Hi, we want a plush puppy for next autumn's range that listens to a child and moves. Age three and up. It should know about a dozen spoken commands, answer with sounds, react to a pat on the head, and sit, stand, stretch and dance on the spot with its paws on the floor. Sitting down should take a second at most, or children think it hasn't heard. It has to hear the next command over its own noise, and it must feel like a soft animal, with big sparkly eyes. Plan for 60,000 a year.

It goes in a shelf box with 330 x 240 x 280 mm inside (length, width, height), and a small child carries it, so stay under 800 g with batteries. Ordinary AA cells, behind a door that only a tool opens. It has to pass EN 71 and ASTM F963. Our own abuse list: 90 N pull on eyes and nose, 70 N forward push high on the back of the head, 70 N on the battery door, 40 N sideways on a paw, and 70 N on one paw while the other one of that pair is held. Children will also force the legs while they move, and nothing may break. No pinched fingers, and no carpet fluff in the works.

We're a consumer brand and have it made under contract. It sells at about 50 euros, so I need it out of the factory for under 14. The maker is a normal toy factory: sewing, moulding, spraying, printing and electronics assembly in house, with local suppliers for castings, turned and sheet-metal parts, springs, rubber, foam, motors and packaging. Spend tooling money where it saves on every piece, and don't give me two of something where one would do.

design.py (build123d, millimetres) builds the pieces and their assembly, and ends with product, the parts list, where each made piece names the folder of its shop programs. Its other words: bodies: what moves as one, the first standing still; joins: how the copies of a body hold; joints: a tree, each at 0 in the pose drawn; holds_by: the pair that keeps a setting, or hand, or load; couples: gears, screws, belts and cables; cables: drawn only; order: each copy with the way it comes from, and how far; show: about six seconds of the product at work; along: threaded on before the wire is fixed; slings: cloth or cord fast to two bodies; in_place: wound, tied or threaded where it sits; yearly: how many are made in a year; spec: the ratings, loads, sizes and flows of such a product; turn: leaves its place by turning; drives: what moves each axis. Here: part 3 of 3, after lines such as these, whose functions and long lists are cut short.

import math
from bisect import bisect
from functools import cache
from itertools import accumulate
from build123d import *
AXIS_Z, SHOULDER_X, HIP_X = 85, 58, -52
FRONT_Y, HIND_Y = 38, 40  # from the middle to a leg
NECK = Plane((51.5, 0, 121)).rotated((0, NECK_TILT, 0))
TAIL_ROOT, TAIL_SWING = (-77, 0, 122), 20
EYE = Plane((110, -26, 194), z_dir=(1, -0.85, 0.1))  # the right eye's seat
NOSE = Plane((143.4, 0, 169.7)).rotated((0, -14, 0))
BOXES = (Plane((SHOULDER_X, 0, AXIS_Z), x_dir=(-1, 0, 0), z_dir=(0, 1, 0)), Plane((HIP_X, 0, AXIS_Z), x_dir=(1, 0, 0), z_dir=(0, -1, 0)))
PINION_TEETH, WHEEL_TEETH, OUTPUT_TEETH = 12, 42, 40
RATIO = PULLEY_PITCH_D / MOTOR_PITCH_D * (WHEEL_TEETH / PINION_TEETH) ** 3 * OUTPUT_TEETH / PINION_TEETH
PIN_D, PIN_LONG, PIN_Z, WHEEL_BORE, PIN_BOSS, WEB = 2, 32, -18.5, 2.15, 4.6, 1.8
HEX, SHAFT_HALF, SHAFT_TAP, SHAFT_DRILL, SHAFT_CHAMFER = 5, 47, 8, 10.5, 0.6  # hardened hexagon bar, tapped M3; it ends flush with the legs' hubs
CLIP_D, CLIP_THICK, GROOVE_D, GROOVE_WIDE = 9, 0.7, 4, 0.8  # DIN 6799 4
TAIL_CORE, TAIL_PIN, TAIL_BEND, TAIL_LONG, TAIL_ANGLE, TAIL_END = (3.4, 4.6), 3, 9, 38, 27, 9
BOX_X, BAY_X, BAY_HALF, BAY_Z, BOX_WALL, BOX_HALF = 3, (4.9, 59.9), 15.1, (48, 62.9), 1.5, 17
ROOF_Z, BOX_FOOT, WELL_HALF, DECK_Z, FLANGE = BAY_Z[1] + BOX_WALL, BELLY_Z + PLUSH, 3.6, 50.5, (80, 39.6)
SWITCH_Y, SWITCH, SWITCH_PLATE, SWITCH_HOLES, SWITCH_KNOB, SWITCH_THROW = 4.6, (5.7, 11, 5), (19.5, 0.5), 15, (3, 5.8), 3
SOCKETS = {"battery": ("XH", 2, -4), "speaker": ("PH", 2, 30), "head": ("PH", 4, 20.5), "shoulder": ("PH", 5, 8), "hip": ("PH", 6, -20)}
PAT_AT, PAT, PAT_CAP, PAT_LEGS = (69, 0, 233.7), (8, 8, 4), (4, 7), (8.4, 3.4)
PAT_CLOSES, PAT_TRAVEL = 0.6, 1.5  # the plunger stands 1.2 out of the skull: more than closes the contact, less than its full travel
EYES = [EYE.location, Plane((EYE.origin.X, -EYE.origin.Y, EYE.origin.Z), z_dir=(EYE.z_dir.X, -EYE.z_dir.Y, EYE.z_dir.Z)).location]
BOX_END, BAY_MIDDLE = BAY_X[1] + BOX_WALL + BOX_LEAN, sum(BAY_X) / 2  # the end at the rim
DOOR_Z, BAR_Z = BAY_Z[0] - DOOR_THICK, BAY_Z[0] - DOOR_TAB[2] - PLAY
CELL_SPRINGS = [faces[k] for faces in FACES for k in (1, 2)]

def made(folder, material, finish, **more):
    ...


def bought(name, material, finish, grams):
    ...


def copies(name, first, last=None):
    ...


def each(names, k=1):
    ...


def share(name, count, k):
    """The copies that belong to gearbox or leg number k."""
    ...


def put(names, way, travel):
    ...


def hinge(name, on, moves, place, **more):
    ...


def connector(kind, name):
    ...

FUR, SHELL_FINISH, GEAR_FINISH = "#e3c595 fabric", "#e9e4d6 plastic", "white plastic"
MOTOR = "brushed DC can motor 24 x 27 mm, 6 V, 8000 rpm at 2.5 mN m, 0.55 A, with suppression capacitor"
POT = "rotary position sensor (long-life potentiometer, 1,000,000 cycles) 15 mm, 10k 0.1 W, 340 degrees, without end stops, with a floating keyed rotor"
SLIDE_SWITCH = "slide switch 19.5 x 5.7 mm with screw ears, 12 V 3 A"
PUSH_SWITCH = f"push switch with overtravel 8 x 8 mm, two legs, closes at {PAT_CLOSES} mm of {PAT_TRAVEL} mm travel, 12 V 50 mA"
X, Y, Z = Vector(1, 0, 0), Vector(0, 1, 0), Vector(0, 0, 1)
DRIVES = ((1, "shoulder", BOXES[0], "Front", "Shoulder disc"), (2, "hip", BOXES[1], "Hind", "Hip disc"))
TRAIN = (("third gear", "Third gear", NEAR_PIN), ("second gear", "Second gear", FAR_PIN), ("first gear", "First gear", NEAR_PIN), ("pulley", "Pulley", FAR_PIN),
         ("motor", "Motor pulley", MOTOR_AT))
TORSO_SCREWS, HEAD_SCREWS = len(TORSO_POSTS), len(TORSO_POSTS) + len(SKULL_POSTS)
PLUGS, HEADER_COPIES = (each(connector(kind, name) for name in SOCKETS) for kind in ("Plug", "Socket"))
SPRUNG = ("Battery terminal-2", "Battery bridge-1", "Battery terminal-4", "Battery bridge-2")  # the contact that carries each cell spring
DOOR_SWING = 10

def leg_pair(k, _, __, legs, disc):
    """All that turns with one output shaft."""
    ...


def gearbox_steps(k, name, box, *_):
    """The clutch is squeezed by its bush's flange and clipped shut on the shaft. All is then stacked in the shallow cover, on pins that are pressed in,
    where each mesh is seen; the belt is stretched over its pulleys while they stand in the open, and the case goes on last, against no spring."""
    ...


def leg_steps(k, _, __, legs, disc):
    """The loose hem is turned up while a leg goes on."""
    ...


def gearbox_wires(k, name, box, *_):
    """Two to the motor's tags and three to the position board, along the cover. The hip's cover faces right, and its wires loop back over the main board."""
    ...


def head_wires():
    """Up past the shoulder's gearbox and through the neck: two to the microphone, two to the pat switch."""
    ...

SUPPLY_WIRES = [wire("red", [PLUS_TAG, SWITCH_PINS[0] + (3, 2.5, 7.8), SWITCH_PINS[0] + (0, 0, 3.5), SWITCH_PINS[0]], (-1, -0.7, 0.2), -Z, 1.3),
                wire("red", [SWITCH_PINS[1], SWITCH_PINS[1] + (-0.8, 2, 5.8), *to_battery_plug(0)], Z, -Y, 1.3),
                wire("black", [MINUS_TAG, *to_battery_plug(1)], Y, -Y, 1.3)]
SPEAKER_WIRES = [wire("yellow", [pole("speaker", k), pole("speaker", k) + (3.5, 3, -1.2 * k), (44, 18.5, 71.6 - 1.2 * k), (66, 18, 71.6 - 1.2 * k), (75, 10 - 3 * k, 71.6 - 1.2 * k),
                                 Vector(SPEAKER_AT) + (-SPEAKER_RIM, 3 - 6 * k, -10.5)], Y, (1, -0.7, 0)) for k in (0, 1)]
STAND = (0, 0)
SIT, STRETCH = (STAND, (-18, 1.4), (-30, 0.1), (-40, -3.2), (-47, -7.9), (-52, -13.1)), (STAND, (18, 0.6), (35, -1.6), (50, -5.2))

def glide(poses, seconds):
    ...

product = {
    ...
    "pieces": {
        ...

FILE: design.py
        "Third gear": made("third_gear", "PA6", "#efe6cf plastic"), "Output gear": made("output_gear", "acetal (POM)", GEAR_FINISH),
        "Clutch disc": made("clutch_disc", "PA6", "#efe6cf plastic"), "Bush": made("bush", "acetal (POM)", GEAR_FINISH),
        "Clutch spring": made("clutch_spring", "spring steel", "steel"),
        "Shaft": made("shaft", "steel C45", "blackened steel",
                      threads=[{"male": False, "d": 3, "pitch": 0.5, "from": [0, 0, end * SHAFT_HALF], "to": [0, 0, end * (SHAFT_HALF - SHAFT_TAP)]} for end in (-1, 1)]),
        "Position board": made("position_board", "FR4", "green"), "Main board": made("main_board", "FR4", "green"),
        "Battery box": made("battery_box", "ABS", GEAR_FINISH), "Battery door": made("battery_door", "ABS", GEAR_FINISH),
        "Battery terminal": made("battery_terminal", "steel DC01", "nickel", set=True), "Battery bridge": made("battery_bridge", "steel DC01", "nickel", set=True),
        "Cell spring": made("cell_spring", "spring steel", "nickel"),
        "Body skin right": made("body_skin_right", "fabric", FUR), "Body skin left": made("body_skin_left", "fabric", FUR),
        "Belly gusset": made("belly_gusset", "fabric", FUR), "Belly flap": made("belly_flap", "fabric", FUR),
        "Lining": made("lining", "fabric", FUR), "Yoke": made("yoke", "fabric", FUR),
        "Front sleeve": made("front_sleeve", "fabric", FUR), "Hind sleeve": made("hind_sleeve", "fabric", FUR), "Tail cover": made("tail_cover", "fabric", FUR),
        "Head skin": made("head_skin", "fabric", FUR), "Face skin": made("face_skin", "fabric", FUR), "Ear": made("ear", "fabric", FUR),
        "Muzzle": made("muzzle", "fabric", "#ead3ab fabric"), "Collar": made("collar", "fabric", "#e2d548 fabric"),
        "Iris": made("iris", "ABS", "#d2b04e paint"), "Pupil": made("pupil", "ABS", "#0c0a0a plastic", set=True),
        "Nose": made("nose", "ABS", "#0c0a0a plastic", set=True),
        "Mouth": bought("polyester embroidery thread, black", "fabric", "#141212 fabric", 0.1),
        "Muzzle wadding": bought("polyester fibre wadding", "felt", "white fabric", 2), "Tail wadding": bought("polyester fibre wadding, loose fill", "felt", "white fabric", 1.5),
        "Back wadding": bought("polyester fibre wadding, blown fill", "felt", "white fabric", 4),
        "Flap tape": bought("hook-and-loop tape 25 mm", "fabric", "white fabric", 0.4),
        "Lock washer": bought("push-on lock washer (star clip) for a 5 mm post", "spring steel", "zinc steel", 0.3),
        "Motor can": bought(MOTOR, "steel DC01", "zinc steel", 19), "Motor rotor": bought(MOTOR, "steel C45", "steel", 9),
        # Stretched to 92 mm and wedged in its grooves, the belt carries 1.3 N once it has relaxed (friction 0.3); the clutch opens at 0.94 N. Only clutch and pins are greased.
        "Belt": bought("round rubber drive belt 1.5 x 80 mm", "rubber", "black rubber", 0.2),
        "Potentiometer": bought(POT, "PA6", "black plastic", 1), "Potentiometer rotor": bought(POT, "PA6", GEAR_FINISH, 0.3),
        "Power switch": bought(SLIDE_SWITCH, "steel DC01", "nickel", 1), "Power switch knob": bought(SLIDE_SWITCH, "acetal (POM)", "black plastic", 0.1),
        "Speaker": bought("speaker 29 mm, 8 ohm 0.5 W", "steel DC01", "zinc steel", 5),
        "Microphone": bought("electret microphone 9.7 mm in a rubber boot, 3 V", "aluminium 5052-H32", "black rubber", 0.9),
        "Pat switch": bought(PUSH_SWITCH, "PA6", "black plastic", 0.4), "Pat switch button": bought(PUSH_SWITCH, "PA6", "black plastic", 0.1),
        "Fuse": bought("resettable strap fuse (PTC) for battery packs, 15 V, 1.75 A hold", "steel DC01", "nickel", 0.2),
        **{connector("Socket", name): bought(f"JST S{n}B-{series} side-entry header, {3 if series == 'XH' else 2} A", "PA6", GEAR_FINISH, 0.08 * n) for name, (series, n, _) in SOCKETS.items()},
        **{connector("Plug", name): bought(f"JST {'XHP' if series == 'XH' else 'PHR'}-{n} plug, {3 if series == 'XH' else 2} A", "PA6", GEAR_FINISH, 0.04 * n) for name, (series, n, _) in SOCKETS.items()},
        "Cell": {"bought": "CELL AA", "grams": 23}, "Gear pin": {"bought": f"ISO2338 {PIN_D}x{PIN_LONG}"}, "Clip": {"bought": f"DIN6799 {GROOVE_D}"},
        "Shell screw": {"bought": "TAPPING 2.6x10"}, "Case screw": {"bought": "TAPPING 2.2x10"}, "Board screw": {"bought": "TAPPING 2.2x6"},
        "Leg screw": {"bought": "ISO7045 M3x6"}, "Door screw": {"bought": "ISO7045 M3x8"}, "Door insert": {"bought": "INSERT M3x4"},
        "Leg washer": bought("penny washer M3, 12 x 1 mm", "mild steel S235", "zinc steel", 0.8),
        "Screw keeper": bought("nylon retaining washer for an M3 screw", "PA6", GEAR_FINISH, 0.01),
    },
    "bodies": {
        "front legs": leg_pair(*DRIVES[0]),
        "torso": each(("Torso right", "Torso left", "Skull right", "Skull left", "Battery box", "Battery door", "Fuse",
                       "Power switch", "Main board", "Speaker", "Microphone", "Pat switch", "Body skin right", "Body skin left", "Belly gusset", "Belly flap", "Flap tape", "Head skin",
                       "Face skin", "Muzzle", "Muzzle wadding", "Mouth", "Collar", "Nose", "Lining", "Back wadding"))
        + [name for k in (1, 2) for name in each(("Gear case", "Gear cover", "Motor can", "Belt", "Position board", "Potentiometer", "Battery bridge", "Door screw", "Screw keeper", "Door insert",
                                                  "Ear", "Iris", "Pupil", "Yoke"), k)]
        + copies("Shell screw", 1, HEAD_SCREWS) + copies("Case screw", 1, 6) + copies("Board screw", 1, 8)
        + [name for k in range(1, 5) for name in each(("Gear pin", "Cell", "Battery terminal", "Cell spring"), k)]
        + copies("Lock washer", 1, 3) + HEADER_COPIES + PLUGS,
        "hind legs": leg_pair(*DRIVES[1]),
        "tail": each(("Tail core", "Tail wadding", "Tail cover")),
        "switch knob": ["Power switch knob-1"],
        "pat button": ["Pat switch button-1"],
        **{f"{name} {stage}": [f"{piece}-{k}"] + [f"Motor rotor-{k}"] * (stage == "motor") for k, name, *_ in DRIVES for stage, piece, _ in TRAIN},
    },
    "joins": [
        *([f"{a}-{k}", f"{b}-{k}", how] for k in (1, 2) for a, b, how in (("Motor pulley", "Motor rotor", "press"), ("Potentiometer", "Position board", "solder"),
                                                                            ("Pupil", "Lock washer", "stake"))),
        *([socket_copy, "Main board-1", "solder"] for socket_copy in HEADER_COPIES), *([plug, socket_copy, "press"] for plug, socket_copy in zip(PLUGS, HEADER_COPIES)),
        *([pin, f"Gear cover-{k}", "press"] for k in (1, 2) for pin in share("Gear pin", 2, k)),
        *([insert, "Battery box-1", "press"] for insert in copies("Door insert", 1, 2)),  # knurled, and sunk in hot
        *([spring, strip, "solder"] for spring, strip in zip(copies("Cell spring", 1, 4), SPRUNG)),  # all round the end coil, on the bench
        *(["Fuse-1", f"Battery terminal-{k}", "solder"] for k in (2, 3)),
        *([screw, f"Shaft-{k}", "glue"] for k in (1, 2) for screw in share("Leg screw", 2, k)), ["Speaker-1", "Torso right-1", "glue"],  # dry epoxy patch on the threads, as bought; hot-melt
        ["Microphone-1", "Skull right-1", "glue"], ["Pat switch-1", "Skull right-1", "glue"], ["Flap tape-1", "Battery door-1", "glue"],
        ["Nose-1", "Lock washer-3", "stake"], ["Nose-1", "Muzzle-1", "glue"],  # hot-melt behind the nose keeps it upright
        *([f"Body skin {side}-1", other, "sew"] for k, side in ((1, "right"), (2, "left")) for other in ("Face skin-1", "Head skin-1", "Collar-1", "Tail cover-1", f"Yoke-{k}")),
        *([other, "Lining-1", "sew"] for other in ("Yoke-1", "Yoke-2", "Belly gusset-1")), ["Yoke-1", "Yoke-2", "sew"],
        ["Yoke-1", "Torso right-1", "glue"], ["Yoke-2", "Torso left-1", "glue"],  # hot-melt across the chest, where the lining is lower
        *(["Lining-1", f"Torso {side}-1", "glue"] for side in ("right", "left")), ["Belly gusset-1", "Battery box-1", "glue"],  # hot-melt, round the legs' discs and the door
        *([f"{legs} sleeve-{k}", f"{legs} leg {side} half-{k}", "glue"] for legs in ("Front", "Hind") for k in (1, 2) for side in ("right", "left")),  # hot-melt in the cuff
        *([a, b, "sew"] for a, b in (("Body skin right-1", "Body skin left-1"), ("Face skin-1", "Head skin-1"), ("Muzzle-1", "Face skin-1"), ("Mouth-1", "Muzzle-1"),
                                     ("Ear-1", "Head skin-1"), ("Ear-2", "Head skin-1"), ("Belly flap-1", "Belly gusset-1"), ("Belly flap-1", "Flap tape-1"))),
    ],
    "joints": [
        hinge("shoulder", "front legs", "torso", BOXES[0].origin, range=[-90, 90]),
        hinge("hip", "torso", "hind legs", BOXES[1].origin, range=[-90, 60]),
        hinge("tail", "torso", "tail", TAIL_ROOT, axis=[0, 0, 1], range=[-TAIL_SWING, TAIL_SWING], flexes="Tail core-1"),  # undriven; it bends all along
        {"name": "power", "type": "slide", "on": "torso", "moves": "switch knob", "at": [BOX_X, SWITCH_Y, DECK_Z], "axis": [0, 1, 0], "range": [0, SWITCH_THROW],
         "holds_by": ["Power switch-1", "Power switch knob-1"]},
        {"name": "pat", "type": "slide", "on": "torso", "moves": "pat button", "at": list(PAT_AT), "axis": [0, 0, -1], "range": [0, PAT_TRAVEL],
         "holds_by": ["Pat switch-1", "Pat switch button-1"]},
        *(hinge(f"{name} {stage}", "torso", f"{name} {stage}", box.from_local_coords(place)) for _, name, box, *_ in DRIVES for stage, _, place in TRAIN),
    ],
    "couples": [couple for k, name, *_ in DRIVES for couple in (
        {"follows": f"{name} third gear", "drive": name, "ratio": OUTPUT_TEETH / PINION_TEETH * (1 if k == 1 else -1), "between": each(("Third gear", "Output gear"), k)},
        *({"follows": f"{name} {b[0]}", "drive": f"{name} {a[0]}", "ratio": -WHEEL_TEETH / PINION_TEETH, "between": each((b[1], a[1]), k)} for a, b in zip(TRAIN, TRAIN[1:4])),
        {"follows": f"{name} motor", "drive": f"{name} pulley", "between": each(("Motor pulley", "Pulley"), k), "belt": f"Belt-{k}"})],
    # 2.5 mN m at 8000 rpm through 357 : 1 at 55% gives 0.49 N m; the clutch limits the peak, and the gearing's friction holds a pose.
    "drives": [{"joint": name, "by": each(("Motor can", "Motor rotor"), k), "rated": 0.45, "peak": 0.7, "speed": round(8000 * 6 / RATIO), "brake": False} for k, name, *_ in DRIVES],
    "slings": [["Tail cover-1", "tail", "torso"]],

    # Rails: 6 V from four AA cells, 2.3 A at the peak. The resettable fuse is the link between the second and the third cell, so that no wire is unfused;
    # the slide switch cuts everything; 24 AWG wire and the 3 A plug J1. Ribs in the box keep a reversed cell off its contact.
    # 3.3 V, 50 mA, for the logic from U1, behind the diode D1 and 330 uF, which carry it through a motor's start. 3.3 V, 0.4 A, for the amplifier alone from U6.
    # Shoulder and hip motors (2.8 ohm, 0.55 A, 0.85 A when the clutch slips): the bridges Q2 to Q7 and Q8 to Q13, by the red and black wires of J4 and J5.
    # The controller's comparators watch the shunts R8 and R9 and chop each motor at 0.91 A.
    # Shoulder and hip potentiometers: 3.3 V, ground and the controller's inputs PA5 and PA6, by the other three wires of J4 and J5.
    # Microphone: preamplifier Q1 on a twice filtered supply, then the controller's own amplifier at PA1; pat switch: input PB7; both by J3. Speaker: amplifier U4, by J2.
    "cables": [*SUPPLY_WIRES, *SPEAKER_WIRES, *head_wires(), *(lead for drive in DRIVES for lead in gearbox_wires(*drive))],
    "order": [
        *(gearbox_steps(*drive) for drive in DRIVES),
        {"group": "battery box", "steps": [
            *({"group": f"contact {k}", "steps": [{"put": [strip]}, put(f"Cell spring-{k}", Plane(place).z_dir, 6)]} for k, (strip, place) in enumerate(zip(SPRUNG, CELL_SPRINGS), 1)),
            {"put": ["Battery box-1"]}, put(copies("Door insert", 1, 2), Z, 20), put(["Battery terminal-1", "Battery terminal-3"], -Z, 28),
            *(put(f"@contact {k}", -Z, 28) for k in range(1, 5)), put("Fuse-1", Z, 10),
            put(each(("Power switch", "Power switch knob")), -Z, 20), put(copies("Board screw", 7, 8), -Z, 15),
            {"group": "main board", "steps": [{"put": ["Main board-1"]}, put(HEADER_COPIES, Z, 5)]}, put("@main board", Z, 10), put(copies("Board screw", 5, 6), Z, 15)]},
        {"put": ["Torso right-1"]}, put("@shoulder gearbox", Y, 54), put("@hip gearbox", Y, 54), put("@battery box", Y, 66), put(each(("Speaker", "Tail core")), Y, 60),
        put(PLUGS, Y, 12),  # all five face the open side
        put("Torso left-1", Y, 54), put(copies("Shell screw", 1, TORSO_SCREWS), Y, 45),
        put("Skull right-1", -Y, 45), put(each(("Microphone", "Pat switch", "Pat switch button")), Y, 20), put("Skull left-1", Y, 45), put(copies("Shell screw", TORSO_SCREWS + 1, HEAD_SCREWS), Y, 66),
        {"group": "muzzle", "steps": [{"put": ["Muzzle-1"]}, {"put": ["Mouth-1"], "in_place": "threaded"}, put("Nose-1", NOSE.x_dir, 15), put("Lock washer-3", -NOSE.x_dir, 12),
                                      put("Muzzle wadding-1", -X, 42)]},
        {"group": "face", "steps": [{"put": ["Face skin-1"]},
                                    *(put(f"{name}-{k}", Plane(eye).z_dir * way, 14) for k, eye in zip((1, 2), EYES) for name, way in (("Iris", 1), ("Pupil", 1), ("Lock washer", -1))),
                                    put("@muzzle", X, 25)]},
        {"group": "tail", "steps": [{"put": ["Tail cover-1"]}, put("Tail wadding-1", X.rotate(Axis.Y, TAIL_ANGLE), 75)]},
        # The coat is sewn on the machine, away from the frame, and pulled over it by the seam down the back, which is closed by hand once the wadding is in.
        {"group": "coat", "steps": [
            {"put": ["Lining-1"]}, put("Belly gusset-1", -Z, 25), put("Yoke-1", Z, 10), put("Yoke-2", Z, 10), put("Body skin right-1", -Y, 62), put("Body skin left-1", Y, 62),
            put("Head skin-1", -NECK.x_dir, 70), put("@face", NECK.x_dir, 75), put("Ear-1", -Y, 25), put("Ear-2", Y, 25), put("@tail", (-X).rotate(Axis.Y, TAIL_ANGLE), 70)]},
        {"put": ["@coat"], "along": "Torso right-1"}, {"put": ["Back wadding-1"], "in_place": "poured"}, {"put": ["Collar-1"], "in_place": "tied"},
        *(step for drive in DRIVES for step in leg_steps(*drive)),
        *(put(cell, -Z, 25) for cell in copies("Cell", 1, 4)),
        put(copies("Screw keeper", 1, 2), -Z, 8),
        {**put("Battery door-1", (-X).rotate(Axis.Y, -DOOR_SWING), 8), "turn": {"at": [round(BOX_X + BOX_END, 2), 0, BAR_Z], "axis": [0, 1, 0], "angle": -DOOR_SWING}},
        put(copies("Door screw", 1, 2), -Z, 16), put("Flap tape-1", -Z, 8), put("Belly flap-1", -Z, 8),
    ],
    "show": [*glide(SIT[1:], 0.18), *glide(SIT[-2::-1], 0.18), *glide(STRETCH[1:], 0.25), *glide(STRETCH[-2::-1], 0.2),
             *glide((SIT[1], STAND, STRETCH[1], STAND) * 2, 0.2), *glide(SIT[1:], 0.18)],
    "spec": {"grams": 630, "volts": 6, "size": [None, None, 250],  # mass: an estimate, with cells
             "loads": [*({"joint": name, "newton_metres": 0.7} for _, name, *_ in DRIVES), {"on": "Pupil-1", "newtons": 90, "way": list(EYE.z_dir)},
                       {"on": "Nose-1", "newtons": 90, "way": list(NOSE.x_dir)}, {"on": "Hind leg right half-1", "newtons": 40, "way": [0, -1, 0], "at": [HIP_X, -HIND_Y, 15]},
                       {"on": "Skull right-1", "newtons": 70, "way": [1, 0, 0], "at": [32, -10, 222]}, {"on": "Battery door-1", "newtons": 70, "way": [0, 0, -1], "at": [BOX_X + BAY_MIDDLE, 0, DOOR_Z]}]},
}
